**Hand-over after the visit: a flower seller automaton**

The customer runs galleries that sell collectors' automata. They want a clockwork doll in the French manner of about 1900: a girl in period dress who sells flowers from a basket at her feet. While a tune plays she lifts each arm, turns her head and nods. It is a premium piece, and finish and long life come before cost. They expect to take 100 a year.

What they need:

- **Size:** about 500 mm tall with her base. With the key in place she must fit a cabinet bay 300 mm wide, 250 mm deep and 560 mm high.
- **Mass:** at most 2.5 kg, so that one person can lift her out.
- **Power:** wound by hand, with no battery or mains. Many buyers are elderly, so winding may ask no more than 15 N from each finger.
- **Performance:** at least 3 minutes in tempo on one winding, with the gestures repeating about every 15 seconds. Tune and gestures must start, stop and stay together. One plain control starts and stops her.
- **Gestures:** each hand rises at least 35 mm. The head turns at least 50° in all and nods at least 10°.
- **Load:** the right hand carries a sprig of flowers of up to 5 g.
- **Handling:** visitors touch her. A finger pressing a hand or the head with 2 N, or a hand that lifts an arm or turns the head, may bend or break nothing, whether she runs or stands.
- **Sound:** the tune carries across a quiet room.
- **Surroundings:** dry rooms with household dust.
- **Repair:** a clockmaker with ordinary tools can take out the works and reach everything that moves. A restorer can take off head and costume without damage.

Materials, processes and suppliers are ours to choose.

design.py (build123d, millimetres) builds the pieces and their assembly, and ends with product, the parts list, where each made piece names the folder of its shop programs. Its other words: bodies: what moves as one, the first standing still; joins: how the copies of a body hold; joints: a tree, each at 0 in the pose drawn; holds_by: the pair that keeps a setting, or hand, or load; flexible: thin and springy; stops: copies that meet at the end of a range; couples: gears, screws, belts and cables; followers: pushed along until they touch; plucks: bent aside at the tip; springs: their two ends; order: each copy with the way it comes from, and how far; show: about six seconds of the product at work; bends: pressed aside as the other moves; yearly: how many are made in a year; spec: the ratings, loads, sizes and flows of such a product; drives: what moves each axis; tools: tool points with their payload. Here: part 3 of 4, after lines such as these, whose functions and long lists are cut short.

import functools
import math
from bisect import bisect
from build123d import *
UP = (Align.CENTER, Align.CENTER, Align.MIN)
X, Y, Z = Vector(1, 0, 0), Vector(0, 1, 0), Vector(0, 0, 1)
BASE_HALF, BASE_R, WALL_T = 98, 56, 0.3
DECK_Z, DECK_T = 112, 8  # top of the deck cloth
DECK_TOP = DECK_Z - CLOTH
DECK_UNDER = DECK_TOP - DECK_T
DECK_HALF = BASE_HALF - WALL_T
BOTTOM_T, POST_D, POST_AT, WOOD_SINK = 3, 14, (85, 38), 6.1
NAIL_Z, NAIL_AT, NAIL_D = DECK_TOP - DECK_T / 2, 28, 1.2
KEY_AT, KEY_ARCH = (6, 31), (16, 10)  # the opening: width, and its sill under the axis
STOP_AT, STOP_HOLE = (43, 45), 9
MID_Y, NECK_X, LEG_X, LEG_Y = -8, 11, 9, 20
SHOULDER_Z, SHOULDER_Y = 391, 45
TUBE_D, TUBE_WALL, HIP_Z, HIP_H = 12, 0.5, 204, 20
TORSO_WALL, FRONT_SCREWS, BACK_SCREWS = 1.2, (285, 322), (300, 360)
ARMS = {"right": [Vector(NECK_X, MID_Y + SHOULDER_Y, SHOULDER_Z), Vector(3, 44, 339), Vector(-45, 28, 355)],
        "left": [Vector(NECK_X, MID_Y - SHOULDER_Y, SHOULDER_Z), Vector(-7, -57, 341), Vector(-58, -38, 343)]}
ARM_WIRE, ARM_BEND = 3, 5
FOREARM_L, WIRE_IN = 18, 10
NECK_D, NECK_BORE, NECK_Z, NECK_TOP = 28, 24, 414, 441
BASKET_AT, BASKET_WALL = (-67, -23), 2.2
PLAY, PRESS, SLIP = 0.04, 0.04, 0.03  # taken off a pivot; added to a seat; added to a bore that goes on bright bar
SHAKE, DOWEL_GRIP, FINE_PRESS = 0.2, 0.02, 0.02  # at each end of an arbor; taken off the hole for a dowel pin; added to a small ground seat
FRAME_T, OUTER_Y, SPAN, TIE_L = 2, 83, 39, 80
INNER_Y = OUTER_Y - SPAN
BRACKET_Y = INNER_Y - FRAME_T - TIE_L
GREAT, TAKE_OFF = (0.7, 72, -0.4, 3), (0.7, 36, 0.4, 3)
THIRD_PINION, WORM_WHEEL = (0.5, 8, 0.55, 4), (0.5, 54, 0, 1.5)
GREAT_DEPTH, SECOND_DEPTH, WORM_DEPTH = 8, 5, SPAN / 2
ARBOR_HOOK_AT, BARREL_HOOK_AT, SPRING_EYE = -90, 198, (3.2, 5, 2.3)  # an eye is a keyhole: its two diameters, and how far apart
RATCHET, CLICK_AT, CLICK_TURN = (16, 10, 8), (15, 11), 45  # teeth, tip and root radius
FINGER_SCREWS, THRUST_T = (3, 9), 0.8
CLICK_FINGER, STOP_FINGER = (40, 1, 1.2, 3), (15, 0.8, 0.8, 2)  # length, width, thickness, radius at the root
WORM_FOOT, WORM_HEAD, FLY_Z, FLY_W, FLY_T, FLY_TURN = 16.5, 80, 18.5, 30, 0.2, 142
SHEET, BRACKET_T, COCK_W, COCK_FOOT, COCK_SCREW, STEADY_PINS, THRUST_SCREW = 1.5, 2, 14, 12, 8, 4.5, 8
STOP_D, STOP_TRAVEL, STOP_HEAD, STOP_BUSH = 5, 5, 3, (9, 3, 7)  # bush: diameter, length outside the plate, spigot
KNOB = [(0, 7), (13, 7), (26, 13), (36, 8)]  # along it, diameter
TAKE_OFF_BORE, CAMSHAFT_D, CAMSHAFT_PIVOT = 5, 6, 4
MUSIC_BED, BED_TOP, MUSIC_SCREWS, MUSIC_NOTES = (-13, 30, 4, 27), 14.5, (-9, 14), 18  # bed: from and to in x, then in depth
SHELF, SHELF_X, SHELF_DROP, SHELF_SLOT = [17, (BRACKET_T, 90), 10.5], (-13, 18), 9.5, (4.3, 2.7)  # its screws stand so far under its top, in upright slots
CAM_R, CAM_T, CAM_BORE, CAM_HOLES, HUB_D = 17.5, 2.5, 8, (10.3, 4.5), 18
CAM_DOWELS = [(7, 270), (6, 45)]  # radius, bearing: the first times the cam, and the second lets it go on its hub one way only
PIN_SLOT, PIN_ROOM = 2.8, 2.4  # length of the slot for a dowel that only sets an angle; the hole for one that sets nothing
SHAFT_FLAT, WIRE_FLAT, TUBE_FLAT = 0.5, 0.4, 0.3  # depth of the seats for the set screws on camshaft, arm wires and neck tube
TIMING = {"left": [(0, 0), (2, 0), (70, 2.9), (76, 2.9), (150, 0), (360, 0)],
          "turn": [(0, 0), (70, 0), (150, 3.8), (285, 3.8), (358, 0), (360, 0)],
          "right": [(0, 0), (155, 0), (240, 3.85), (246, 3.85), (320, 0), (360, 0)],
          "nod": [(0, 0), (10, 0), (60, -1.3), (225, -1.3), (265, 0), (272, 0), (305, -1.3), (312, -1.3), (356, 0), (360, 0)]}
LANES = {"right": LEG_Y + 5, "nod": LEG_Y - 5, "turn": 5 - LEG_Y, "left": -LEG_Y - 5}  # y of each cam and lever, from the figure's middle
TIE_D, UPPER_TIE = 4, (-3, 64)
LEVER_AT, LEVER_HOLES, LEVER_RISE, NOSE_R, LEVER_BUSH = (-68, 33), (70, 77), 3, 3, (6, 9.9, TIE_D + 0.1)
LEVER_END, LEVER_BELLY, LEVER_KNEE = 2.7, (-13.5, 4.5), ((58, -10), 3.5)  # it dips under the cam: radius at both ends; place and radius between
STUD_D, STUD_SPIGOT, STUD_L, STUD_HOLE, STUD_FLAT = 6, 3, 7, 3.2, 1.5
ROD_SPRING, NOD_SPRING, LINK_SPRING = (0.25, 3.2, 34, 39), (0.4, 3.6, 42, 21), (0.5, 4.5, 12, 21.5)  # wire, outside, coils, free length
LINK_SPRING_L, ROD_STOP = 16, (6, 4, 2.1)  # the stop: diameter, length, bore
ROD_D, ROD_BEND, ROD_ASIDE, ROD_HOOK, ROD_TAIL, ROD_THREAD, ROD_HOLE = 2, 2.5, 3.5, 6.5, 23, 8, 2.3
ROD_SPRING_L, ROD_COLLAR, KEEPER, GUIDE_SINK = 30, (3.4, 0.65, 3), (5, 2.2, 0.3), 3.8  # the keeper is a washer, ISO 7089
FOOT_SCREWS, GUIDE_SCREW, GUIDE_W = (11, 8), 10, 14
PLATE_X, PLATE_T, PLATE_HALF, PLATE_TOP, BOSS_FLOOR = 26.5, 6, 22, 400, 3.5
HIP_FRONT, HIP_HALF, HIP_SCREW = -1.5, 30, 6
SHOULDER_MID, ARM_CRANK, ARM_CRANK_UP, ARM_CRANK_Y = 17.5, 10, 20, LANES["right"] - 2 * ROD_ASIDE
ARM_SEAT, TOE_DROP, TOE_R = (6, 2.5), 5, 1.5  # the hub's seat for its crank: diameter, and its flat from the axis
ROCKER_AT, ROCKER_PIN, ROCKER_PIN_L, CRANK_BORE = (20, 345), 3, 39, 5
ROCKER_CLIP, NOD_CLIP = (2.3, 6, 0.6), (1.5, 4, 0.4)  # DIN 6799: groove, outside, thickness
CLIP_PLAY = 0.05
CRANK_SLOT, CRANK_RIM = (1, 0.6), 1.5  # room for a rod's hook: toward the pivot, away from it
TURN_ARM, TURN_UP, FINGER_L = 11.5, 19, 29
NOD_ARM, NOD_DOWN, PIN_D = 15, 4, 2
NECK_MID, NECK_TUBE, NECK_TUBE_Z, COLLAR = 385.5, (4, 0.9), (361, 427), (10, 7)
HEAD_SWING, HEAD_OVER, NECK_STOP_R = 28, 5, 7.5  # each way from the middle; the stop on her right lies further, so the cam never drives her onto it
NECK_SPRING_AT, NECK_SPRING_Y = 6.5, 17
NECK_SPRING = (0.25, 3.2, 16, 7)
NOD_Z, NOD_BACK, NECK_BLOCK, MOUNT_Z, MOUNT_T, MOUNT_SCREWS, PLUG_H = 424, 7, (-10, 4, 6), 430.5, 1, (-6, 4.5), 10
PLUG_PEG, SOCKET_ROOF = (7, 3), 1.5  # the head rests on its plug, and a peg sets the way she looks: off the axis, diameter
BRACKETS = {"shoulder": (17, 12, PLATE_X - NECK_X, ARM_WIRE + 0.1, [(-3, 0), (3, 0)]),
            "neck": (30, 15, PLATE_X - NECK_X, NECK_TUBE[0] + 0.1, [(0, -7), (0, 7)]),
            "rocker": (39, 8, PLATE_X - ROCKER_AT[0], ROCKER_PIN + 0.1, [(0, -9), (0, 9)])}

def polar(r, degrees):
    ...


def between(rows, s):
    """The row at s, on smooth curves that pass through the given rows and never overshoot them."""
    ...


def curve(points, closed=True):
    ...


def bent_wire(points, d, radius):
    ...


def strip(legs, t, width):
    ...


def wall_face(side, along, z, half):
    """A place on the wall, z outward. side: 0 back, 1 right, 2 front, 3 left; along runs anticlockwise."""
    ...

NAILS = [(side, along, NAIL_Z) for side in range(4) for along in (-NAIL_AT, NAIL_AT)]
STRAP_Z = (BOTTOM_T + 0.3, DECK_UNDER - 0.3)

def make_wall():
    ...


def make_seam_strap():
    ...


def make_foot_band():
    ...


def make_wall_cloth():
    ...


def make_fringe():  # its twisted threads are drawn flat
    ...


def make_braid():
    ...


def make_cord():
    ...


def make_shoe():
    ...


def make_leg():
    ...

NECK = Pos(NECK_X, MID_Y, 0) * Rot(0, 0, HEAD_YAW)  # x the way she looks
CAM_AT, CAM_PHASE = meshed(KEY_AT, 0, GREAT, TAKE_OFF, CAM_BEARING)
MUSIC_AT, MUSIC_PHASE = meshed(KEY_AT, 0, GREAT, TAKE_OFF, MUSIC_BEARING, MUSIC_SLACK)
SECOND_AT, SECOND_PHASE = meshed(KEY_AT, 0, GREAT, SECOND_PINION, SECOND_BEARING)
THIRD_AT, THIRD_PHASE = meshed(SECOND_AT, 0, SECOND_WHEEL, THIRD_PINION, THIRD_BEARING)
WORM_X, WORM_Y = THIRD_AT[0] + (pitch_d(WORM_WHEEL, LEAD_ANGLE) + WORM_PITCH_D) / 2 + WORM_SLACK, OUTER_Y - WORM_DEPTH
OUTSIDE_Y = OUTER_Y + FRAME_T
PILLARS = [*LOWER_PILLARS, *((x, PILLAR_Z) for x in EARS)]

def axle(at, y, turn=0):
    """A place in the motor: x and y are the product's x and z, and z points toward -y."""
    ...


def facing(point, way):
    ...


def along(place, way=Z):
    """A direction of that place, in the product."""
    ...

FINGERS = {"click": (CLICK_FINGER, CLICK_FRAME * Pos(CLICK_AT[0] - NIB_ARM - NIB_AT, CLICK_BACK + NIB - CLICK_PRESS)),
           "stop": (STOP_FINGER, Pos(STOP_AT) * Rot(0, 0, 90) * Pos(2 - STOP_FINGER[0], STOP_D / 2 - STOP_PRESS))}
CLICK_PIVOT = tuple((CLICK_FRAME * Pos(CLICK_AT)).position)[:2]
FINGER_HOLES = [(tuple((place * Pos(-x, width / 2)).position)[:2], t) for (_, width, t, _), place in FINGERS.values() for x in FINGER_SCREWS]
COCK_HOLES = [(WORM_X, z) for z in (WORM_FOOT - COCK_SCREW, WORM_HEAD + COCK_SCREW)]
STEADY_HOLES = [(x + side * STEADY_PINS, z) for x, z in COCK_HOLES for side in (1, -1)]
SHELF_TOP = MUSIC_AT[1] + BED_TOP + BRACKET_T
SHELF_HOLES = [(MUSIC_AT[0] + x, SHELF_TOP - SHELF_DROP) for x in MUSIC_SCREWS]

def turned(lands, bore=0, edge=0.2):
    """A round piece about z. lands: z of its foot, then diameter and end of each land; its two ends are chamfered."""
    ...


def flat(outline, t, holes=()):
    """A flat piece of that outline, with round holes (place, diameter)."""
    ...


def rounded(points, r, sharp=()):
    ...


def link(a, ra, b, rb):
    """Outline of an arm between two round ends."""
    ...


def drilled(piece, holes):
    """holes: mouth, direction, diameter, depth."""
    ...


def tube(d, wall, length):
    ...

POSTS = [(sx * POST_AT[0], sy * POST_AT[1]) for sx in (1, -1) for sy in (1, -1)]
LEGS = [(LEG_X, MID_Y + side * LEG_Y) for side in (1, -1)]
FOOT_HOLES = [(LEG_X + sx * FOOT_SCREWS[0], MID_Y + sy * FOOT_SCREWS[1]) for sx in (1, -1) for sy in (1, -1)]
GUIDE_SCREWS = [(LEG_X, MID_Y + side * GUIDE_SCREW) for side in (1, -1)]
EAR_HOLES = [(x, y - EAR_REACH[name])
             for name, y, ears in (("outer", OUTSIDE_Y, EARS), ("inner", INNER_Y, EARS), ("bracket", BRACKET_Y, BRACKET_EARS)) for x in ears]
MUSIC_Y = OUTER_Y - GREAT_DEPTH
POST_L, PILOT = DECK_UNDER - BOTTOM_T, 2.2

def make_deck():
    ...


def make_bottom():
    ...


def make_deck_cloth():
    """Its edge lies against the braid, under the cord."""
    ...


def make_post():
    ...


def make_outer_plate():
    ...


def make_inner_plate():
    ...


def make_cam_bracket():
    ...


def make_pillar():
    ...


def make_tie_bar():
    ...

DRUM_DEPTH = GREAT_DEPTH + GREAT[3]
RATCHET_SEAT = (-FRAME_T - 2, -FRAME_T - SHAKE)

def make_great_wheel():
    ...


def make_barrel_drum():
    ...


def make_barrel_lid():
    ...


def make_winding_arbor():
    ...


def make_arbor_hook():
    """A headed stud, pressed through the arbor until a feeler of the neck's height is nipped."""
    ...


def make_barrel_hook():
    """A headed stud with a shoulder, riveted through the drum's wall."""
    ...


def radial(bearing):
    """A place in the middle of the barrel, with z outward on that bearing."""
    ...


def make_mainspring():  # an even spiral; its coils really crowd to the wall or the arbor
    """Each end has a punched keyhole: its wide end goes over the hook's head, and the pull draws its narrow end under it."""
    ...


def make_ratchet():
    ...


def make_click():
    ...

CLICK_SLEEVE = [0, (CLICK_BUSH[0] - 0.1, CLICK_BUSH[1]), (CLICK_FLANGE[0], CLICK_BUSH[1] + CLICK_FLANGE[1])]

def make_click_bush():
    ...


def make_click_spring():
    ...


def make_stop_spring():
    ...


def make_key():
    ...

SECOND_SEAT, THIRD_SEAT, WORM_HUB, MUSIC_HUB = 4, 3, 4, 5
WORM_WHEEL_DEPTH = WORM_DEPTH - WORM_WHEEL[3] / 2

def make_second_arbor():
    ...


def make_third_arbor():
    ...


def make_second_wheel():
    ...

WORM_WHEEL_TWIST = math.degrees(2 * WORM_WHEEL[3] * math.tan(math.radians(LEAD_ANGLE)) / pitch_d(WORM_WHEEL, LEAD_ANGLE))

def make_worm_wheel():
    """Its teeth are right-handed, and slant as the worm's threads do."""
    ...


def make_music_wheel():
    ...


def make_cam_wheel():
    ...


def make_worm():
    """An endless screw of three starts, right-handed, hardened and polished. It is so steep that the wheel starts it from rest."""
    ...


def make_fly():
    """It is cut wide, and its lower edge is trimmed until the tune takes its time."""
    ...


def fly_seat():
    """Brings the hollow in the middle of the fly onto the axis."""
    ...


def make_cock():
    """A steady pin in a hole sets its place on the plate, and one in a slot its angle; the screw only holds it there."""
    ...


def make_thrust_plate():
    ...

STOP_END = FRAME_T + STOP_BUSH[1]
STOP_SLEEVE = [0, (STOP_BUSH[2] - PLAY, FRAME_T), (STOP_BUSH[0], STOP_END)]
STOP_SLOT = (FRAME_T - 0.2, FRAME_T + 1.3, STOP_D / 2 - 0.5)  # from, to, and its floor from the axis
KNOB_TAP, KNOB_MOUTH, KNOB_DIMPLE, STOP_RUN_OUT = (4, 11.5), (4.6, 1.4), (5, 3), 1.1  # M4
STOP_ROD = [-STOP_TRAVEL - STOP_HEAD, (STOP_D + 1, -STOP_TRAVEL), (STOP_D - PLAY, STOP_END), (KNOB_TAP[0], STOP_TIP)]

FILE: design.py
def make_stop_bush():
    with BuildPart() as bush:
        add(turned(STOP_SLEEVE, STOP_D))
        with Locations((-STOP_SLOT[2] - 2.5, 0, STOP_SLOT[0])):
            Box(5, 10, STOP_SLOT[1] - STOP_SLOT[0], align=UP, mode=Mode.SUBTRACT)
    return bush.part


def make_stop_rod():
    return turned(STOP_ROD)


def make_stop_knob():
    points = [(d / 2, z) for z, d in KNOB]
    with BuildPart() as knob:
        with BuildSketch(Plane.XZ):
            with BuildLine():
                Polyline((0, KNOB[-1][0]), (0, 0), *points[:2])
                TangentArc(points[2], points[1], tangent=(0, -1))
                TangentArc(points[2], points[3], tangent=(0, 1))
                Line(points[3], (0, KNOB[-1][0]))
            make_face()
        revolve(axis=Axis.Z)
    return drilled(knob.part, [((0, 0, 0), Z, *KNOB_TAP), ((0, 0, 0), Z, *KNOB_MOUTH), ((0, 0, KNOB[-1][0]), -Z, *KNOB_DIMPLE)])


# ---- Musical movement, bought without a spring of its own ----

# The comb lies on the side where the pins come away from the bed, and so lift its teeth
COMB_DEPTH, COMB_PITCH, COMB_ROOT, COMB_TIP = MUSIC_BED[2] + 3.5, 0.88, 21, 6.3


def make_music_frame():
    x0, x1, z0, z1 = MUSIC_BED
    with BuildPart() as frame:
        with Locations((x0, BED_TOP - 3, z0)):
            Box(x1 - x0, 3, z1 - z0, align=Align.MIN)
        with Locations((-4, -4, z0), (-4, -4, z1 - 3)):
            Box(8, BED_TOP + 2, 3, align=Align.MIN)
        with Locations((COMB_ROOT, 0.25, COMB_DEPTH)):
            Box(x1 - COMB_ROOT, BED_TOP - 2, MUSIC_NOTES * COMB_PITCH, align=Align.MIN)
    return drilled(frame.part, [((0, 0, 0), Z, 3.05, 30), *(((x, BED_TOP, (z0 + z1) / 2), -Y, 3, 3) for x in MUSIC_SCREWS)])


def make_music_comb():
    width = MUSIC_NOTES * COMB_PITCH
    with BuildPart() as comb:
        with Locations((COMB_ROOT, -1.75, COMB_DEPTH)):
            Box(MUSIC_BED[1] - COMB_ROOT, 2, width, align=Align.MIN)
        with BuildSketch(Plane.XZ.offset(-0.25)):
            Polygon(*((COMB_ROOT + x, COMB_DEPTH + z) for x, z in ((1, 0), (1, width), (-7, width), (-1, 0))), align=None)
            with Locations(*((COMB_TIP, COMB_DEPTH + (k + 0.5) * COMB_PITCH) for k in range(MUSIC_NOTES))):
                Rectangle(COMB_ROOT - COMB_TIP, 0.6, align=(Align.MIN, Align.CENTER))
        extrude(amount=0.4)
    return comb.part


def make_music_cylinder():
    z0, z1 = MUSIC_BED[2:]
    tune = [4, 7, 9, 11, 9, 7, 4, 2, 5, 9, 12, 14, 12, 9, 5, 0, 7, 11, 14, 16, 14, 11, 7, 3, 6, 10, 13, 17, 13, 8, 1]
    with BuildPart() as cylinder:
        add(turned([-MUSIC_HUB, (TAKE_OFF_BORE, TAKE_OFF[3]), (7, z0 - 0.1), (3, z0 + 3.1), (12, z1 - 3.1), (3, z1)]))
        with Locations(*(Rot(0, 0, 15 + 11 * k) * Pos(6, 0, COMB_DEPTH + (note + 0.5) * COMB_PITCH) * Rot(0, 90, 0) for k, note in enumerate(tune))):
            Cylinder(0.25, 1.1)
    return cylinder.part


SHELF_W, SHELF_REACH, BED_Y = SHELF_X[1] - SHELF_X[0], SHELF[0] + 2 * BRACKET_T, MUSIC_Y - sum(MUSIC_BED[2:]) / 2
SHELF_PLACE = Plane((MUSIC_AT[0] + SHELF_X[0], INNER_Y + SHELF_REACH, SHELF_TOP), x_dir=-Y, z_dir=X).location
SHELF_BORES = [((INNER_Y + SHELF_REACH - BED_Y, 0, x - SHELF_X[0]), Y, 3.2, BRACKET_T) for x in MUSIC_SCREWS]
SHELF_TAPS = [((SHELF_REACH, SHELF_DROP, x - SHELF_X[0]), -X, 2.5, BRACKET_T) for x in MUSIC_SCREWS]


def make_music_shelf():
    """The movement hangs under it. It slides on the inner plate until the music wheel has its depth, and the plates carry the sound to the deck."""
    return drilled(strip(SHELF, BRACKET_T, SHELF_W), SHELF_BORES + SHELF_TAPS)


# ---- Cams, levers and rods ----

CAMSHAFT_L = OUTER_Y - BRACKET_Y
CAMSHAFT = [-FRAME_T, (CAMSHAFT_PIVOT - PLAY, SHAKE), (TAKE_OFF_BORE - 0.1, GREAT_DEPTH - 0.5), (TAKE_OFF_BORE + PRESS, DRUM_DEPTH),
            (CAMSHAFT_D, CAMSHAFT_L - SHAKE), (CAMSHAFT_PIVOT - PLAY, CAMSHAFT_L + FRAME_T)]
LANE = LANES["right"] - LANES["nod"]
CAM_HUB = [-(LANE + CAM_T) / 2, (CAM_BORE - PLAY, (CAM_T - LANE) / 2), (HUB_D, (LANE - CAM_T) / 2), (CAM_BORE - PLAY, (LANE + CAM_T) / 2)]
CAM_HUB_TAP = [((0, HUB_D / 2, 0), -Y, 3, HUB_D / 2)]
CAM_HUB_PINS = [((*polar(*at), CAM_HUB[2][1]), -Z, PIN_D - DOWEL_GRIP, LANE - CAM_T) for at in CAM_DOWELS]
CAM_PINS = [polar(*at) for at in CAM_DOWELS]
HUB_DEPTHS, HUB_NOTCH = [OUTER_Y - MID_Y - side * LEG_Y for side in (1, -1)], CAM_HUB_TAP[0][2] + 0.1
NOSE = (CAM_AT[0] - LEVER_AT[0], CAM_AT[1] - CAM_R - NOSE_R - LEVER_AT[1])  # on the lever, under the cam


def make_camshaft():
    """Each hub's screw stands in a flat-bottomed notch, which sets both the timing and the lanes of its cams."""
    with BuildPart() as shaft:
        add(turned(CAMSHAFT))
        with Locations(*((0, CAMSHAFT_D / 2, depth) for depth in HUB_DEPTHS)):
            Box(CAMSHAFT_D, 2 * SHAFT_FLAT, HUB_NOTCH, mode=Mode.SUBTRACT)
    return shaft.part


def make_cam_hub():
    return drilled(turned(CAM_HUB, CAMSHAFT_D + SLIP), CAM_HUB_TAP + CAM_HUB_PINS)


def cam_points(name, grow=0):
    """The cam turns clockwise over a nose that lies below it."""
    return [Vector(*polar(CAM_R + grow + between(TIMING[name], a)[0], a - 90)) for a in range(0, 360, 4)]


CAM_JIG_HOLES = [((side * CAM_HOLES[0], 0), CAM_HOLES[1]) for side in (1, -1)]


def cam(name):
    """Its bore centres it, and a dowel in a radial slot times it."""
    with BuildSketch() as outline:
        add(Face(Wire([curve(cam_points(name))])))
        with Locations(CAM_PINS[0]):
            SlotOverall(PIN_SLOT, PIN_D + SLIP, rotation=CAM_DOWELS[0][1], mode=Mode.SUBTRACT)
    return flat(outline.sketch, CAM_T, [((0, 0), CAM_BORE), *CAM_JIG_HOLES, (CAM_PINS[1], PIN_ROOM)])


def make_right_arm_cam():
    return cam("right")


def make_left_arm_cam():
    return cam("left")


def make_turn_cam():
    return cam("turn")


def make_nod_cam():
    return cam("nod")


LEVER_BORES = [((0, 0), LEVER_BUSH[0]), *(((x, LEVER_RISE), STUD_SPIGOT) for x in LEVER_HOLES)]


def make_lever():
    belly = ((NOSE[0], LEVER_BELLY[0]), LEVER_BELLY[1])
    spine = [((0, 0), LEVER_END), belly, LEVER_KNEE, *(((x, LEVER_RISE), LEVER_END) for x in LEVER_HOLES)]
    with BuildSketch() as outline:
        Circle(5.5)
        for a, b in zip(spine, spine[1:]):
            add(link(*a, *b))
        add(link(NOSE, NOSE_R, belly[0], NOSE_R + 0.5))
    return flat(outline.sketch, SHEET, LEVER_BORES)


LEVER_SLEEVE = [-LEVER_BUSH[1] / 2, (LEVER_BUSH[0] + 1.5, -SHEET / 2), (LEVER_BUSH[0] + PRESS, LEVER_BUSH[1] / 2)]
SPACER = [0, (LEVER_BUSH[0], 2 * LANE)]


STUD = [-SHEET / 2, (STUD_SPIGOT - PLAY, SHEET / 2), (STUD_D, STUD_L)]
STUD_BORE = [((0, STUD_FLAT, ROD_ASIDE), -Y, STUD_HOLE, STUD_FLAT + STUD_D / 2)]


def make_lever_stud():
    """The link spring sits on its flat."""
    with BuildPart() as stud:
        add(turned(STUD))
        with Locations((0, STUD_FLAT, 0)):
            Box(STUD_D, STUD_D, 2 * STUD_L, align=(Align.CENTER, Align.MIN, Align.CENTER), mode=Mode.SUBTRACT)
    return drilled(stud.part, STUD_BORE)


def make_lever_bush():
    return turned(LEVER_SLEEVE, LEVER_BUSH[2])


def make_spacer():
    return turned(SPACER, LEVER_BUSH[2])


def crank_tip(at, length, bearing):
    return tuple(a + b for a, b in zip(at, polar(length, bearing)))


SHOULDER_AT = (NECK_X, SHOULDER_Z)
STUDS = [(LEVER_AT[0] + x, LEVER_AT[1] + LEVER_RISE) for x in LEVER_HOLES]

# each rod: its stud on the lever, its slot in the crank, and the side of its lever that it passes
RODS = {"right": (STUDS[0], crank_tip(SHOULDER_AT, ARM_CRANK, ARM_CRANK_UP), -1),
        "nod": (STUDS[1], crank_tip(ROCKER_AT, NOD_ARM, 180 + NOD_DOWN), 1),
        "turn": (STUDS[1], crank_tip(ROCKER_AT, TURN_ARM, 180 - TURN_UP), -1),
        "left": (STUDS[0], crank_tip(SHOULDER_AT, ARM_CRANK, ARM_CRANK_UP), 1)}


def rod_points(name):
    """Up z from the stud, threaded M2 below it, with a hook at the top."""
    length = math.dist(*RODS[name][:2])
    return [(0, 0, -ROD_TAIL), (0, 0, length), (0, ROD_HOOK, length)]


def rod_place(name):
    foot, head, side = RODS[name]
    return Pos(foot[0], MID_Y + LANES[name] + side * ROD_ASIDE, foot[1]) * Rot(0, math.degrees(math.atan2(head[0] - foot[0], head[1] - foot[1])),
            0) * Rot(0, 0, 180 * (LANES[name] > 0))


def make_arm_rod():
    return bent_wire(rod_points("right"), ROD_D, ROD_BEND)


def make_turn_rod():
    return bent_wire(rod_points("turn"), ROD_D, ROD_BEND)


def make_nod_rod():
    return bent_wire(rod_points("nod"), ROD_D, ROD_BEND)


def spring_seat(name):
    """Where a rod leaves the upper guide."""
    way = along(rod_place(name))
    return rod_place(name) * Pos(0, 0, (HIP_Z + HIP_H + SHEET + abs(way.X) * ROD_SPRING[1] / 2 - STUDS[0][1]) / way.Z)


def make_rod_spring():
    return tube(ROD_SPRING[1], ROD_SPRING[0], ROD_SPRING_L)


def make_rod_collar():
    return tube(*ROD_COLLAR)


# A lever pulls its rod through the link spring, which holds the stud up against the rod's stop with 4.6 N; the work asks 2 N.
# A hand that presses an arm down or turns the head back only squeezes that spring, to 11 N at the most
ROD_STOP_LANDS = [0, ROD_STOP[:2]]
ROD_STOP_TAP = [((ROD_STOP[0] / 2, 0, ROD_STOP[1] / 2), -X, 2, ROD_STOP[0] / 2)]


def make_link_spring():
    return tube(LINK_SPRING[1], LINK_SPRING[0], LINK_SPRING_L)


def make_rod_stop():
    return drilled(turned(ROD_STOP_LANDS, ROD_STOP[2]), ROD_STOP_TAP)


def stop_place(name):
    """On the stud, with its set screw turned away from the next rod."""
    return rod_place(name) * Pos(0, 0, STUD_D / 2) * Rot(0, 0, 180 * (LANES[name] > 0) - 45 * RODS[name][2])


def link_foot(name):
    """Where a link spring stands on its washer."""
    way = along(rod_place(name))
    return rod_place(name) * Pos(0, 0, -(STUD_FLAT + abs(way.X) * LINK_SPRING[1] / 2) / way.Z - LINK_SPRING_L)


def keeper_place(name):
    """On the hook, beyond the crank."""
    return rod_place(name) * Pos(rod_points(name)[1]) * facing((0, ROD_ASIDE + SHEET / 2 + 0.4, 0), Y)


GUIDES = {"lower": (DECK_UNDER - FRAME_T - SHEET, 2.2), "upper": (HIP_Z + HIP_H, 3.1)}  # level, hole for a screw


def guide_holes(z):
    return [(foot[0] + (head[0] - foot[0]) * (z + SHEET / 3 - foot[1]) / (head[1] - foot[1]), MID_Y + LANES[name] + side * ROD_ASIDE)
            for name, (foot, head, side) in RODS.items()]


def guide(z, screw_hole):
    """A strip across both legs, on that level, with a countersunk hole that leads each rod in."""
    with BuildSketch() as outline:
        with Locations((LEG_X, MID_Y)):
            RectangleRounded(GUIDE_W, 2 * LEG_Y + TUBE_D, 3)
    with BuildPart() as piece:
        add(flat(outline.sketch, SHEET, [(at, screw_hole) for at in GUIDE_SCREWS]))
        with Locations(*((*at, SHEET) for at in guide_holes(z))):
            CounterSinkHole(ROD_HOLE / 2, GUIDE_SINK / 2, counter_sink_angle=90)
    return piece.part


def make_lower_guide():
    return guide(*GUIDES["lower"])


def make_upper_guide():
    return guide(*GUIDES["upper"])


# ---- Skeleton of the figure ----

TUBE_Z = DECK_UNDER - FRAME_T
TUBE_L = HIP_Z + HIP_H - TUBE_Z
FOOT_TAPS = [(at, 2) for at in GUIDE_SCREWS]


def make_foot_plate():
    with BuildSketch() as outline:
        with Locations((LEG_X, MID_Y)):
            RectangleRounded(2 * FOOT_SCREWS[0] + 10, 2 * LEG_Y + TUBE_D + 8, 9)
    return flat(outline.sketch, FRAME_T, [*((at, TUBE_D + 0.15) for at in LEGS), *((at, 3.4) for at in FOOT_HOLES), *FOOT_TAPS])


def make_leg_tube():
    return tube(TUBE_D, TUBE_WALL, TUBE_L)


HIP = (PLATE_X - HIP_FRONT, 2 * HIP_HALF + 2, HIP_H)
HIP_AT = (HIP_FRONT + HIP[0] / 2, MID_Y, HIP_Z + HIP_H / 2)
HIP_HOLES = [*(((LEG_X - HIP_AT[0], side * LEG_Y, HIP_H / 2), -Z, TUBE_D + 0.1, HIP_H) for side in (1, -1)),
             *(((HIP[0] / 2, side * HIP_SCREW, 0), -X, PILOT, 15) for side in (1, -1)),
             *(((x - HIP_AT[0], y - MID_Y, HIP_H / 2), -Z, PILOT, 9) for x, y in GUIDE_SCREWS)]


def make_hip_block():
    with BuildPart() as block:
        Box(*HIP)
    return drilled(block.part, HIP_HOLES)


def on_plate(y, z, upright=False):
    """A bracket's place: its z points forward, its lugs lie either way along its y."""
    return Plane((PLATE_X, MID_Y + y, z), x_dir=-Y if upright else Z, z_dir=-X).location


BRACKET_PLACES = [("shoulder", on_plate(SHOULDER_MID, SHOULDER_Z)), ("shoulder", on_plate(-SHOULDER_MID, SHOULDER_Z)),
                  ("neck", on_plate(0, NECK_MID, True)), ("rocker", on_plate(0, ROCKER_AT[1]))]
BRACKET_SCREWS = [(place * Pos(at)).position for name, place in BRACKET_PLACES for at in BRACKETS[name][4]]
NECK_LUG = NECK_MID - BRACKETS["neck"][0] / 2
LEVER_COLLAR_Z, STOP_COLLAR_Z = NECK_LUG - SHAKE - COLLAR[1] / 2, NECK_LUG + BRACKET_T + COLLAR[1] / 2
STOP_ASIDE = math.degrees(math.asin(PIN_D / NECK_STOP_R))
NECK_STOPS = [polar(NECK_STOP_R, a) for a in (HEAD_SWING + STOP_ASIDE, -HEAD_SWING - HEAD_OVER - STOP_ASIDE)]  # from the neck's axis
# in the body plate's own frame: x is the product's y from the figure's middle, y is its z
PLATE_DRILLED = [*(((p.Y - MID_Y, p.Z), 2.4) for p in BRACKET_SCREWS), *(((0, z), PILOT) for z in FRONT_SCREWS + BACK_SCREWS),
                 ((NECK_SPRING_Y, LEVER_COLLAR_Z), 2.2)]
PLATE_SINKS = [(side * HIP_SCREW, HIP_AT[2]) for side in (1, -1)]


def body_plate_outline():
    half = [(14, HIP_Z), (14, 290), (PLATE_HALF, 350), (PLATE_HALF + 1, PLATE_TOP - 7), (PLATE_HALF - 2, PLATE_TOP - 1), (8, PLATE_TOP)]
    return rounded([*half, *((-x, z) for x, z in half[::-1])], 3)


def make_body_plate():
    with BuildPart() as piece:
        add(flat(body_plate_outline(), PLATE_T, PLATE_DRILLED))
        with Locations(*((*at, PLATE_T) for at in PLATE_SINKS)):
            CounterSinkHole(1.7, WOOD_SINK / 2, counter_sink_angle=90)
    return piece.part


def channel(span, x0, x1, t, lug):
    """A U bent up from the XY plane: its lugs lie either way along y, and stand lug high."""
    straight = lug - 2 * t
    with BuildPart() as piece:
        with Locations(Plane((x0, -span / 2, lug), x_dir=-Z, z_dir=X)):
            add(strip([straight, (t, 90), span - 4 * t, (t, 90), straight], t, x1 - x0))
    return piece.part


def bracket_holes(name):
    """The pivot through both lugs, the threads in the back, a shoulder bracket's eyes for a spring, and the neck bracket's stop pins."""
    span, _, reach, pivot, screws = BRACKETS[name]
    eyes = [((-4, side * span / 2, reach), Y * -side, 1.2, BRACKET_T) for side in (1, -1) if name == "shoulder"]
    pins = [((-y, -span / 2, reach - x), Y, PIN_D - DOWEL_GRIP, BRACKET_T) for x, y in NECK_STOPS if name == "neck"]
    return [((0, -span / 2, reach), Y, pivot, span)], [((*at, 0), Z, 2, BRACKET_T) for at in screws], eyes, pins


def bracket(name):
    span, width, reach = BRACKETS[name][:3]
    return drilled(channel(span, -width / 2, width / 2, BRACKET_T, reach + 4), sum(bracket_holes(name), []))


def make_shoulder_bracket():
    return bracket("shoulder")


def make_neck_bracket():
    return bracket("neck")


def make_rocker_bracket():
    return bracket("rocker")


# hubs lie along z, which is the distance from the figure's middle
SHOULDER_GAP = BRACKETS["shoulder"][0] / 2 - BRACKET_T - 0.3
ARM_HUB = [SHOULDER_MID - SHOULDER_GAP, (8, ARM_CRANK_Y - SHEET / 2), (ARM_SEAT[0] - PLAY, SHOULDER_MID + SHOULDER_GAP)]
ARM_HUB_TAP = [((-4, 0, SHOULDER_MID - 3.5), X, 2.5, 4)]
ROCKER_HUB = [ROCKER_CLIP[2] / 2 + 0.1, (6, LANES["nod"] - SHEET / 2), (CRANK_BORE - PLAY, BRACKETS["rocker"][0] / 2 - BRACKET_T - 0.25)]


def make_arm_hub():
    """The flat of its seat lies on the side of the set screw, and clocks the crank."""
    with BuildPart() as hub:
        add(turned(ARM_HUB, ARM_WIRE + SLIP))
        with Locations((-ARM_SEAT[1], 0, ARM_HUB[1][1])):
            Box(2, 8, 10, align=(Align.MAX, Align.CENTER, Align.MIN), mode=Mode.SUBTRACT)
    return drilled(hub.part, ARM_HUB_TAP)


def make_rocker_hub():
    return turned(ROCKER_HUB, ROCKER_PIN + SLIP)


ROCKER_GROOVE = (ROCKER_CLIP[2] + CLIP_PLAY) / 2
ROCKER_SHAFT = [-ROCKER_PIN_L / 2, (ROCKER_PIN, -ROCKER_GROOVE), (ROCKER_CLIP[0], ROCKER_GROOVE), (ROCKER_PIN, ROCKER_PIN_L / 2)]


def make_rocker_pin():
    """It is pushed in by hand, and kept by a clip between the two hubs."""
    return turned(ROCKER_SHAFT, edge=0.3)


LIFT_PIN = polar(ROCKER_AT[0] - NECK_X, 180 + NOD_DOWN)
# reach and bearing of the rod's hook, and how far round its slot runs
CRANKS = {"arm": (ARM_CRANK, ARM_CRANK_UP, 43), "turn": (TURN_ARM, 180 - TURN_UP, -42), "nod": (NOD_ARM, 180 + NOD_DOWN, -13)}
# the front edge of the turn crank's finger, where the neck's lever rests on it
FINGER_EDGE = NECK_X - ROCKER_AT[0] + (LANES["nod"] + SHEET / 2) * math.tan(math.radians(HEAD_SWING)) + PIN_D / 2 / math.cos(math.radians(HEAD_SWING))


TOE = (PLATE_X - BRACKET_T - NECK_X - TOE_R, -TOE_DROP)  # it meets the back of the shoulder bracket when the arm is down


def crank_bores(name):
    return [((0, 0), CRANK_BORE), *[(LIFT_PIN, PIN_D - DOWEL_GRIP)] * (name == "nod")] * (name != "arm")


def sector(inner, outer, start, sweep, grow):
    """A piece of a ring, grown all round."""
    with BuildSketch() as outline:
        with BuildLine():
            CenterArc((0, 0), inner, start, sweep)
            CenterArc((0, 0), outer, start, sweep)
            for bearing in (start, start + sweep):
                Line(polar(inner, bearing), polar(outer, bearing))
        make_face()
        offset(amount=grow)
    return outline.sketch


def crank(name):
    """The rod's hook pulls on one end of a closed slot. A hand that lifts an arm or turns the head only runs the slot along the hook."""
    reach, bearing, sweep = CRANKS[name]
    inner, outer = reach - CRANK_SLOT[0], reach + CRANK_SLOT[1]
    with BuildSketch() as outline:
        add(sector(3, outer, bearing, sweep, ROD_D / 2 + CRANK_RIM))
        Circle(4.5 if name == "arm" else 4)
        add(sector(inner, outer, bearing, sweep, ROD_D / 2), mode=Mode.SUBTRACT)
        if name == "turn":
            with Locations((FINGER_EDGE + 1.5, FINGER_L / 2)):
                SlotOverall(FINGER_L + 1, 3, rotation=90)
        if name == "arm":
            add(link((0, -0.5), 3.5, TOE, TOE_R))
            Circle(ARM_SEAT[0] / 2 + 0.05, mode=Mode.SUBTRACT)
            with Locations((-ARM_SEAT[1] - 0.05, 0)):
                Rectangle(1, 4, align=(Align.MAX, Align.CENTER))
    return flat(outline.sketch, SHEET, crank_bores(name))


def make_arm_crank():
    return crank("arm")


def make_turn_crank():
    return crank("turn")


def make_nod_crank():
    return crank("nod")


def arm_points(side):
    shoulder, elbow, fist = ARMS[side]
    root = Vector(NECK_X, MID_Y + math.copysign(SHOULDER_MID - BRACKETS["shoulder"][0] / 2 - 0.5, shoulder.Y - MID_Y), SHOULDER_Z)
    return [root, shoulder, elbow, fist - (fist - elbow).normalized() * (FOREARM_L - WIRE_IN + 0.3)]


WIRE_FLAT_X, WIRE_FLAT_L = NECK_X - ARM_WIRE / 2 + WIRE_FLAT, 3.5


def wire_flat_at(side):
    return Vector(WIRE_FLAT_X, MID_Y + math.copysign(ARM_HUB_TAP[0][0][2], ARMS[side][0].Y - MID_Y), SHOULDER_Z)


def arm_wire(side):
    """The hub's set screw stands on a ground flat."""
    with BuildPart() as wire:
        add(bent_wire(arm_points(side), ARM_WIRE, ARM_BEND))
        with Locations(wire_flat_at(side)):
            Box(1, WIRE_FLAT_L, ARM_WIRE, align=(Align.MAX, Align.CENTER, Align.CENTER), mode=Mode.SUBTRACT)
    return wire.part


def make_right_arm_wire():
    return arm_wire("right")


def make_left_arm_wire():
    return arm_wire("left")


NECK_COLLAR, COLLAR_SCREW = [-COLLAR[1] / 2, (COLLAR[0], COLLAR[1] / 2)], 90
COLLAR_PIN = [((COLLAR[0] / 2, 0, 0), -X, PIN_D - DOWEL_GRIP, COLLAR[0] / 2)]
COLLAR_TAP = [((*polar(COLLAR[0] / 2, COLLAR_SCREW), 0), -Vector(*polar(1, COLLAR_SCREW)), 2.5, COLLAR[0] / 2)]
TUBE_FLATS, TUBE_FLAT_L = [(LEVER_COLLAR_Z - NECK_TUBE_Z[0], 0), (STOP_COLLAR_Z - NECK_TUBE_Z[0], COLLAR_SCREW)], 4  # z, bearing


def make_neck_tube():
    """A flat for the screw of each collar."""
    with BuildPart() as piece:
        add(tube(*NECK_TUBE, NECK_TUBE_Z[1] - NECK_TUBE_Z[0]))
        with Locations(*(Rot(0, 0, bearing) * Pos(NECK_TUBE[0] / 2, 0, z) for z, bearing in TUBE_FLATS)):
            Box(2 * TUBE_FLAT, NECK_TUBE[0], TUBE_FLAT_L, mode=Mode.SUBTRACT)
    return piece.part


def make_neck_collar():
    """The pin of the lower collar is the neck's lever, and its screw holds the spring; the pin of the upper swings between two stops."""
    return drilled(turned(NECK_COLLAR, NECK_TUBE[0] + SLIP), COLLAR_PIN + COLLAR_TAP)


NECK_HOOK = (COLLAR_TAP[0][2] + NECK_SPRING[1] * math.sin(math.radians(HEAD_SWING))) / 2 / math.cos(math.radians(HEAD_SWING))  # past the screw's axis
NECK_SPRING_ENDS = [Vector(NECK_X, MID_Y + NECK_HOOK, LEVER_COLLAR_Z) + Vector(*polar(NECK_SPRING_AT, HEAD_SWING))]
NECK_SPRING_ENDS.append(Vector(NECK_SPRING_ENDS[0].X, MID_Y + NECK_SPRING_Y - PIN_D / 2, LEVER_COLLAR_Z))
NECK_SPRING_L = (NECK_SPRING_ENDS[1] - NECK_SPRING_ENDS[0]).length


def make_neck_spring():
    return tube(NECK_SPRING[1], NECK_SPRING[0], NECK_SPRING_L)


BLOCK_HOLES = [((0, 0, NECK_BLOCK[2] / 2), -Z, NECK_TUBE[0] + 0.1, NECK_BLOCK[2]),
               ((-NOD_BACK, -NECK_BLOCK[2] / 2, 0), Y, PIN_D, NECK_BLOCK[2])]


def make_neck_block():
    """It is soldered on in a jig that takes the tube by its flats."""
    with BuildPart() as block:
        with Locations((NECK_BLOCK[0], 0, 0)):
            Box(NECK_BLOCK[1] - NECK_BLOCK[0], NECK_BLOCK[2], NECK_BLOCK[2], align=(Align.MIN, Align.CENTER, Align.CENTER))
    return drilled(block.part, BLOCK_HOLES)


MOUNT = (NECK_BLOCK[2] + 0.6 + 2 * MOUNT_T, -10.5, 7.5, MOUNT_T, MOUNT_Z - NOD_Z + 3)  # it hangs upside down under the plug
MOUNT_BORE = [((-NOD_BACK, -MOUNT[0] / 2, MOUNT_Z - NOD_Z), Y, PIN_D + 0.1, MOUNT[0])]
MOUNT_HOLES = [((x, 0, 0), Z, 2.4, MOUNT_T) for x in MOUNT_SCREWS]


def make_head_mount():
    return drilled(channel(*MOUNT), MOUNT_BORE + MOUNT_HOLES)


NOD_GROOVE = MOUNT[0] / 2 + 0.1
NOD_GROOVE_W = NOD_CLIP[2] + 2 * CLIP_PLAY
NOD_PIN = [-MOUNT[0] / 2 - 0.8, (3.5, -MOUNT[0] / 2), (PIN_D - PLAY, NOD_GROOVE + NOD_GROOVE_W + 1.3)]
NOD_PIN_PLACE = NECK * facing((-NOD_BACK, 0, NOD_Z), -Y)


def make_nod_pin():
    """It is pushed in by hand, and kept by its head and a clip."""
    with BuildPart() as pin:
        add(turned(NOD_PIN))
        with BuildSketch(Plane.XY.offset(NOD_GROOVE)):
            Circle(PIN_D)
            Circle(NOD_CLIP[0] / 2, mode=Mode.SUBTRACT)
        extrude(amount=NOD_GROOVE_W, mode=Mode.SUBTRACT)
    return pin.part


PLUG = [0, (NECK_BORE - 0.2, PLUG_H)]
PLUG_HOLES = [((x, 0, PLUG_H), -Z, 1.6, PLUG_H) for x in MOUNT_SCREWS] + [((0, PLUG_PEG[0], PLUG_H), -Z, PLUG_PEG[1], PLUG_H)]


def make_neck_plug():
    return drilled(turned(PLUG, edge=0.5), PLUG_HOLES)


NOD_WIRE_Z = ROCKER_AT[1] + LIFT_PIN[1] + PIN_D / 2
NOD_WIRE_L = MOUNT_Z - MOUNT_T - NOD_WIRE_Z


NOD_SPRING_AT = (NECK_X, MID_Y + SHOULDER_MID - (BRACKETS["shoulder"][0] - BRACKET_T) / 2, NOD_WIRE_Z)  # from the lift pin up to the right shoulder bracket
NOD_SPRING_L = SHOULDER_Z - BRACKETS["shoulder"][1] / 2 - NOD_WIRE_Z


def make_nod_spring():
    return tube(NOD_SPRING[1], NOD_SPRING[0], NOD_SPRING_L)


def make_nod_wire():
    return turned([0, (PIN_D, NOD_WIRE_L)], edge=0.4)


# ---- Standard parts ----

PAN_HEADS = {2: (4, 1.6), 2.5: (5, 2.1), 3: (5.6, 2.4)}  # ISO 7045


def revolved(points):
    with BuildPart() as piece:
        with BuildSketch(Plane.XZ):
            Polygon(*points, align=None)
        revolve(axis=Axis.Z)
    return piece.part


@functools.cache
def make_pan_screw(d, length):
    head, high = PAN_HEADS[d]
    with BuildPart() as screw:
        add(revolved([(0, -length), (d / 2 - 0.25, -length), (d / 2, 0.25 - length), (d / 2, 0), (head / 2, 0), (head / 2, high * 0.45),
                      (head * 0.29, high), (0, high)]))
        with Locations((0, 0, high)):
            Box(d, 0.5, high, mode=Mode.SUBTRACT)
            Box(0.5, d, high, mode=Mode.SUBTRACT)
    return screw.part


def hex_socket(piece, across, deep):
    with BuildPart() as screw:
        add(piece)
        with BuildSketch():
            RegularPolygon(across / 2, 6, major_radius=False)
        extrude(amount=-deep, mode=Mode.SUBTRACT)
    return screw.part


@functools.cache
def make_wood_screw(length):
    return revolved([(0, -length), (0.1, -length), (1.5, 3.6 - length), (1.5, -1.5), (3, 0), (0, 0)])


@functools.cache
def make_set_screw(d, length):
    return hex_socket(revolved([(0, -length), (d / 2 - 0.3, -length), (d / 2, 0.3 - length), (d / 2, 0), (0, 0)]), d / 2, 1.2)


@functools.cache
def make_nut(d, across, high):
    with BuildPart() as nut:
        with BuildSketch():
            RegularPolygon(across / 2, 6, major_radius=False)
            Circle(d / 2, mode=Mode.SUBTRACT)
        extrude(amount=high)
    return nut.part


@functools.cache
def make_dowel(d, length):
    return turned([0, (d, length)], edge=d / 10)


@functools.cache
def make_washer(outside, bore, t):
    return tube(outside, (outside - bore) / 2, t)


def make_clip(groove, outside, t):
    """DIN 6799; it is open toward x."""
    with BuildPart() as clip:
        with BuildSketch():
            Circle(outside / 2)
            Circle(groove / 2, mode=Mode.SUBTRACT)
            Rectangle(outside, 0.85 * groove, align=(Align.MIN, Align.CENTER), mode=Mode.SUBTRACT)
        extrude(amount=t)
    return clip.part


def make_tapping_screw(d, length):
    return revolved([(0, -length), (0.1 * d, -length), (d / 2, 0.8 * d - length), (d / 2, 0), (0.95 * d, 0), (0.95 * d, 0.45 * d),
                     (0.62 * d, 0.83 * d), (0, 0.83 * d)])


def make_nail():
    return revolved([(0, -15), (NAIL_D / 2, -13.2), (NAIL_D / 2, 0), (1.4, 0), (1.4, 0.3), (0, 0.3)])


# ---- Where the pieces go ----

SIDES = (1, -1)  # her right, her left
BASKET_PLACE = Pos(*BASKET_AT, DECK_Z)
MOTOR = axle(KEY_AT, OUTER_Y, CLICK_TURN)
WINDING_WORK = axle(KEY_AT, OUTER_Y - RATCHET_SEAT[1] + FRAME_T, CLICK_TURN)
NUT_Y, NUT_H, ROD_NUT_H = OUTER_Y - RATCHET_SEAT[1] + FRAME_T, 4.7, 1.6
STOP_PLACE = Pos(STOP_AT[0], OUTER_Y, STOP_AT[1]) * Rot(-90, 0, 0)
COCKS = [Plane((WORM_X + up * COCK_W / 2, WORM_Y + 4, z), x_dir=-Y, z_dir=X * -up).location for up, z in ((-1, WORM_FOOT), (1, WORM_HEAD))]
COLLARS = [Pos(NECK_X, MID_Y, NECK_TUBE_Z[0] + z) * Rot(0, 0, HEAD_SWING + bearing - COLLAR_SCREW) for z, bearing in TUBE_FLATS]
COLLAR_ARM = facing((NECK_TUBE[0] / 2 + 0.1, 0, 0), X)
COLLAR_CLAMP = Rot(0, 0, COLLAR_SCREW) * facing((NECK_TUBE[0] / 2 - TUBE_FLAT, 0, 0), X)
LIFT_AT = (ROCKER_AT[0] + LIFT_PIN[0], ROCKER_AT[1] + LIFT_PIN[1])
PLATE_BACK = PLATE_X + PLATE_T
SHELF_WASHER = (6, 2.7, 0.5)  # ISO 7089
ANCHOR_AT = (MID_Y + NECK_SPRING_Y, LEVER_COLLAR_Z)  # the neck spring hangs on a screw that two nuts clamp in the body plate


def sideways(at, side):
    """A place in the figure's middle plane, with z toward that side."""
    return Pos(at[0], MID_Y, at[1]) * Rot(-90 * side, 0, 0)


def in_lane(at, y, t):
    return axle(at, MID_Y + y + t / 2)


if __name__ == "__main__":
    assembly = Compound(children=[
        Pos(0, 0, DECK_UNDER) * make_deck(),  # Deck-1
        Pos(0, 0, DECK_TOP) * make_deck_cloth(),  # Deck cloth-1
        *[Pos(*at, BOTTOM_T) * make_post() for at in POSTS],  # Post
        *[Pos(*at, DECK_TOP) * make_wood_screw(20) for at in POSTS],  # Wood screw
        Pos(0, 0, BOTTOM_T) * Rot(180, 0, 0) * make_bottom(),  # Bottom-1
        *[facing((*at, 0), -Z) * make_wood_screw(16) for at in POSTS],  # Bottom screw
        Pos() * make_wall(),  # Wall-1
        Plane((DECK_HALF - WALL_T, 0, sum(STRAP_Z) / 2), x_dir=Y, z_dir=X).location * make_seam_strap(),  # Seam strap-1
        *[wall_face(*nail, BASE_HALF) * make_nail() for nail in NAILS],  # Nail
        Pos() * make_foot_band(),  # Foot band-1
        Pos() * make_wall_cloth(),  # Wall cloth-1
        Pos() * make_fringe(),  # Fringe-1
        Pos() * make_braid(),  # Braid-1
        Pos() * make_cord(),  # Cord-1
        *[facing((*at, DECK_UNDER - FRAME_T), -Z) * make_tapping_screw(2.9, 9.5) for at in EAR_HOLES + FOOT_HOLES],  # Tapping screw

        axle((0, 0), OUTSIDE_Y) * make_outer_plate(),  # Outer plate-1
        axle((0, 0), INNER_Y) * make_inner_plate(),  # Inner plate-1
        axle((0, 0), BRACKET_Y) * make_cam_bracket(),  # Cam bracket-1
        *[axle(at, OUTER_Y) * make_pillar() for at in PILLARS],  # Pillar
        *[facing((x, y, z), way) * make_pan_screw(2.5, 6) for y, way in ((OUTSIDE_Y, Y), (INNER_Y - FRAME_T, -Y)) for x, z in PILLARS],  # Pillar screw
        *[axle(at, INNER_Y - FRAME_T) * make_tie_bar() for at in (LEVER_AT, UPPER_TIE)],  # Tie bar
        *[facing((x, y, z), way) * make_nut(3, 5.5, 2.4) for y, way in ((INNER_Y, Y), (BRACKET_Y - FRAME_T, -Y)) for x, z in (LEVER_AT, UPPER_TIE)],  # Tie nut
        axle(KEY_AT, OUTER_Y) * make_great_wheel(),  # Great wheel-1
        MOTOR * make_barrel_drum(),  # Barrel drum-1
        MOTOR * make_barrel_lid(),  # Barrel lid-1
        MOTOR * make_winding_arbor(),  # Winding arbor-1
        MOTOR * radial(ARBOR_HOOK_AT) * make_arbor_hook(),  # Arbor hook-1
        MOTOR * radial(BARREL_HOOK_AT) * make_barrel_hook(),  # Barrel hook-1
        MOTOR * make_mainspring(),  # Mainspring-1
        WINDING_WORK * make_ratchet(),  # Ratchet-1
        facing((KEY_AT[0], NUT_Y, KEY_AT[1]), Y) * make_nut(5, 8, NUT_H),  # Ratchet nut-1
        Pos(KEY_AT[0], NUT_Y + NUT_H + 0.1, KEY_AT[1]) * Rot(-90, 0, 0) * make_key(),  # Key-1
        axle(KEY_AT, OUTSIDE_Y + FRAME_T + 0.1, CLICK_TURN) * make_click(),  # Click-1
        facing((CLICK_PIVOT[0], OUTSIDE_Y, CLICK_PIVOT[1]), Y) * make_click_bush(),  # Click bush-1
        facing((CLICK_PIVOT[0], OUTSIDE_Y + CLICK_SLEEVE[-1][1], CLICK_PIVOT[1]), Y) * make_pan_screw(2.5, 8),  # Post screw-1
        axle(CLICK_PIVOT, OUTER_Y) * make_nut(2.5, 5, 2),  # Lock nut-1
        axle((0, 0), OUTSIDE_Y + CLICK_FINGER[2]) * FINGERS["click"][1] * make_click_spring(),  # Click spring-1
        axle((0, 0), OUTSIDE_Y + STOP_FINGER[2]) * FINGERS["stop"][1] * make_stop_spring(),  # Stop spring-1
        *[facing((x, OUTSIDE_Y + t, z), Y) * make_pan_screw(2, 3) for (x, z), t in FINGER_HOLES],  # Small screw
        axle(SECOND_AT, OUTER_Y, SECOND_PHASE) * make_second_arbor(),  # Second arbor-1
        axle(SECOND_AT, OUTER_Y - SECOND_DEPTH) * make_second_wheel(),  # Second wheel-1
        axle(THIRD_AT, OUTER_Y, THIRD_PHASE) * make_third_arbor(),  # Third arbor-1
        axle(THIRD_AT, OUTER_Y - WORM_WHEEL_DEPTH, 180 / WORM_WHEEL[1] - WORM_WHEEL_TWIST / 2) * make_worm_wheel(),  # Worm wheel-1
        Pos(WORM_X, WORM_Y, 0) * make_worm(),  # Worm-1
        Pos(WORM_X, WORM_Y, FLY_Z) * Rot(0, 0, FLY_TURN) * fly_seat() * make_fly(),  # Fly-1
        *[place * make_cock() for place in COCKS],  # Cock
        *[facing((x, INNER_Y - FRAME_T, z), -Y) * make_pan_screw(2, 4) for x, z in COCK_HOLES],  # Short screw
        *[axle(at, INNER_Y + BRACKET_T) * make_dowel(PIN_D, 4) for at in STEADY_HOLES],  # Steady pin
        Pos(WORM_X, WORM_Y, WORM_HEAD + BRACKET_T) * make_thrust_plate(),  # Thrust plate-1
        Pos(WORM_X, WORM_Y - THRUST_SCREW, WORM_HEAD + BRACKET_T + THRUST_T) * make_pan_screw(2, 3),  # Small screw-5
        STOP_PLACE * make_stop_bush(),  # Stop bush-1
        STOP_PLACE * make_stop_rod(),  # Stop rod-1
        STOP_PLACE * Pos(0, 0, STOP_END) * make_stop_knob(),  # Stop knob-1

        axle(MUSIC_AT, MUSIC_Y) * make_music_frame(),  # Music frame-1
        axle(MUSIC_AT, MUSIC_Y) * make_music_comb(),  # Music comb-1
        axle(MUSIC_AT, MUSIC_Y) * make_music_cylinder(),  # Music cylinder-1
        axle(MUSIC_AT, MUSIC_Y, MUSIC_PHASE) * make_music_wheel(),  # Music wheel-1
        axle(MUSIC_AT, MUSIC_Y, MUSIC_PHASE) * facing((TAKE_OFF_BORE / 2 + 3, 0, -MUSIC_HUB / 2), X) * make_set_screw(2.5, 3),  # Set screw-1
        SHELF_PLACE * make_music_shelf(),  # Music shelf-1
        *[Pos(x, BED_Y, SHELF_TOP) * make_pan_screw(3, 5) for x, _ in SHELF_HOLES],  # Music screw
        *[axle(at, INNER_Y - FRAME_T) * make_washer(*SHELF_WASHER) for at in SHELF_HOLES],  # Shelf washer
        *[axle(at, INNER_Y - FRAME_T - SHELF_WASHER[2]) * make_pan_screw(2.5, 6) for at in SHELF_HOLES],  # Shelf screw

        axle(CAM_AT, OUTER_Y) * make_camshaft(),  # Camshaft-1
        axle(CAM_AT, OUTER_Y - GREAT_DEPTH, CAM_PHASE) * make_cam_wheel(),  # Cam wheel-1
        *[in_lane(CAM_AT, side * LEG_Y, 0) * make_cam_hub() for side in SIDES],  # Cam hub
        *[Pos(CAM_AT[0], MID_Y + side * LEG_Y, CAM_AT[1] + CAMSHAFT_D / 2 - SHAFT_FLAT + 6) * make_set_screw(3, 6) for side in SIDES],  # Cam screw
        *[in_lane(CAM_AT, side * LEG_Y, 12) * Pos(at) * make_dowel(PIN_D, 12) for side in SIDES for at in CAM_PINS],  # Cam dowel
        in_lane(CAM_AT, LANES["right"], CAM_T) * make_right_arm_cam(),  # Right arm cam-1
        in_lane(CAM_AT, LANES["nod"], CAM_T) * make_nod_cam(),  # Nod cam-1

        in_lane(CAM_AT, LANES["turn"], CAM_T) * make_turn_cam(),  # Turn cam-1
        in_lane(CAM_AT, LANES["left"], CAM_T) * make_left_arm_cam(),  # Left arm cam-1
        *[in_lane(LEVER_AT, y, SHEET) * make_lever() for y in LANES.values()],  # Lever
        *[in_lane(LEVER_AT, y, 0) * make_lever_bush() for y in LANES.values()],  # Lever bush
        *[in_lane(LEVER_AT, y, SPACER[1][1]) * make_spacer() for y in (4 * LANE, 0)],  # Spacer
        *[sideways(foot, side) * Pos(0, 0, side * LANES[name]) * Rot(0, 0, 90 - 90 * side) * make_lever_stud() for name, (foot, _, side) in RODS.items()],  # Lever stud
        *[rod_place(name) * make_arm_rod() for name in ARMS],  # Arm rod
        rod_place("nod") * make_nod_rod(),  # Nod rod-1
        rod_place("turn") * make_turn_rod(),  # Turn rod-1
        *[stop_place(name) * make_rod_stop() for name in RODS],  # Rod stop
        *[stop_place(name) * facing((ROD_D / 2 + 3, 0, ROD_STOP[1] / 2), X) * make_set_screw(2, 3) for name in RODS],  # Stop screw
        *[link_foot(name) * make_link_spring() for name in RODS],  # Link spring
        *[link_foot(name) * Pos(0, 0, -KEEPER[2]) * make_washer(*KEEPER) for name in RODS],  # Link washer
        *[link_foot(name) * Pos(0, 0, -KEEPER[2] - k * ROD_NUT_H) * make_nut(ROD_D, 4, ROD_NUT_H) for k in (1, 2) for name in RODS],  # Rod nut
        *[spring_seat(name) * make_rod_spring() for name in RODS],  # Rod spring
        *[spring_seat(name) * Pos(0, 0, ROD_SPRING_L) * make_rod_collar() for name in RODS],  # Rod collar
        *[keeper_place(name) * make_washer(*KEEPER) for name in RODS],  # Keeper
        Pos(0, 0, TUBE_Z - SHEET) * make_lower_guide(),  # Lower guide-1
        *[facing((*at, TUBE_Z - SHEET), -Z) * make_pan_screw(2, 4) for at in GUIDE_SCREWS],  # Short screw
        Pos(0, 0, HIP_Z + HIP_H) * make_upper_guide(),  # Upper guide-1
        *[Pos(*at, HIP_Z + HIP_H + SHEET) * make_tapping_screw(2.9, 9.5) for at in GUIDE_SCREWS],  # Tapping screw

        Pos(0, 0, TUBE_Z) * make_foot_plate(),  # Foot plate-1
        *[Pos(*at, TUBE_Z) * make_leg_tube() for at in LEGS],  # Leg tube
        *[Pos(*at, DECK_Z) * make_shoe() for at in LEGS],  # Shoe
        *[Pos(*at, DECK_Z) * make_leg() for at in LEGS],  # Leg
        Pos(HIP_AT) * make_hip_block(),  # Hip block-1
        Plane((PLATE_X, MID_Y, 0), x_dir=Y, z_dir=X).location * make_body_plate(),  # Body plate-1
        *[facing((PLATE_BACK, MID_Y + y, z), X) * make_wood_screw(20) for y, z in PLATE_SINKS],  # Wood screw
        *[place * make_shoulder_bracket() for _, place in BRACKET_PLACES[:2]],  # Shoulder bracket
        BRACKET_PLACES[2][1] * make_neck_bracket(),  # Neck bracket-1
        BRACKET_PLACES[3][1] * make_rocker_bracket(),  # Rocker bracket-1
        *[facing(at + X * PLATE_T, X) * make_pan_screw(2, 8) for at in BRACKET_SCREWS],  # Bracket screw
        *[sideways(SHOULDER_AT, side) * make_arm_hub() for side in SIDES],  # Arm hub
        *[in_lane(SHOULDER_AT, side * ARM_CRANK_Y, SHEET) * make_arm_crank() for side in SIDES],  # Arm crank
        *[facing(wire_flat_at(side) - X * 3, -X) * make_set_screw(2.5, 3) for side in ARMS],  # Set screw
        Pos() * make_right_arm_wire(),  # Right arm wire-1
        Pos() * make_left_arm_wire(),  # Left arm wire-1
        in_lane(ROCKER_AT, 0, 0) * make_rocker_pin(),  # Rocker pin-1
        in_lane(ROCKER_AT, 0, ROCKER_CLIP[2]) * Rot(0, 0, 90) * make_clip(*ROCKER_CLIP),  # Rocker clip-1
        *[sideways(ROCKER_AT, side) * make_rocker_hub() for side in SIDES],  # Rocker hub
        in_lane(ROCKER_AT, LANES["nod"], SHEET) * make_nod_crank(),  # Nod crank-1
        in_lane(ROCKER_AT, LANES["turn"], SHEET) * make_turn_crank(),  # Turn crank-1
        in_lane(LIFT_AT, LANES["nod"], SHEET) * make_dowel(PIN_D, 18),  # Long pin-1
        Pos(NECK_X, MID_Y, NECK_TUBE_Z[0]) * Rot(0, 0, HEAD_SWING) * make_neck_tube(),  # Neck tube-1
        *[place * make_neck_collar() for place in COLLARS],  # Neck collar
        COLLARS[0] * COLLAR_CLAMP * Pos(0, 0, 8) * make_pan_screw(2.5, 8),  # Post screw-2
        COLLARS[1] * COLLAR_CLAMP * Pos(0, 0, 3) * make_set_screw(2.5, 3),  # Set screw-4
        *[Pos(NECK_X + x, MID_Y + y, NECK_LUG) * make_dowel(PIN_D, 8) for x, y in NECK_STOPS],  # Stop pin
        COLLARS[1] * COLLAR_ARM * make_dowel(PIN_D, 8),  # Stop pin-3
        COLLARS[0] * COLLAR_ARM * make_dowel(PIN_D, 18),  # Long pin-2
        facing((NECK_SPRING_ENDS[1].X - NECK_SPRING[1] / 2 - 0.1, *ANCHOR_AT), -X) * make_pan_screw(PIN_D, 20),  # Anchor screw-1
        *[facing((x, *ANCHOR_AT), way) * make_nut(PIN_D, 4, ROD_NUT_H) for x, way in ((PLATE_X, -X), (PLATE_BACK, X))],  # Rod nut
        facing(NECK_SPRING_ENDS[0], Y) * make_neck_spring(),  # Neck spring-1
        NECK * Pos(0, 0, NOD_Z) * make_neck_block(),  # Neck block-1
        NOD_PIN_PLACE * make_nod_pin(),  # Nod pin-1
        NECK * Plane((-NOD_BACK, -NOD_GROOVE - CLIP_PLAY, NOD_Z), x_dir=X, z_dir=-Y).location * make_clip(*NOD_CLIP),  # Nod clip-1
        NECK * Pos(0, 0, MOUNT_Z) * Rot(180, 0, 0) * make_head_mount(),  # Head mount-1
        NECK * Pos(0, 0, MOUNT_Z) * make_neck_plug(),  # Neck plug-1
        *[NECK * facing((x, 0, MOUNT_Z - MOUNT_T), -Z) * make_tapping_screw(2.2, 9.5) for x in MOUNT_SCREWS],  # Plug screw
        Pos(NECK_X, MID_Y, NOD_WIRE_Z) * make_nod_wire(),  # Nod wire-1
        Pos(NOD_SPRING_AT) * make_nod_spring(),  # Nod spring-1
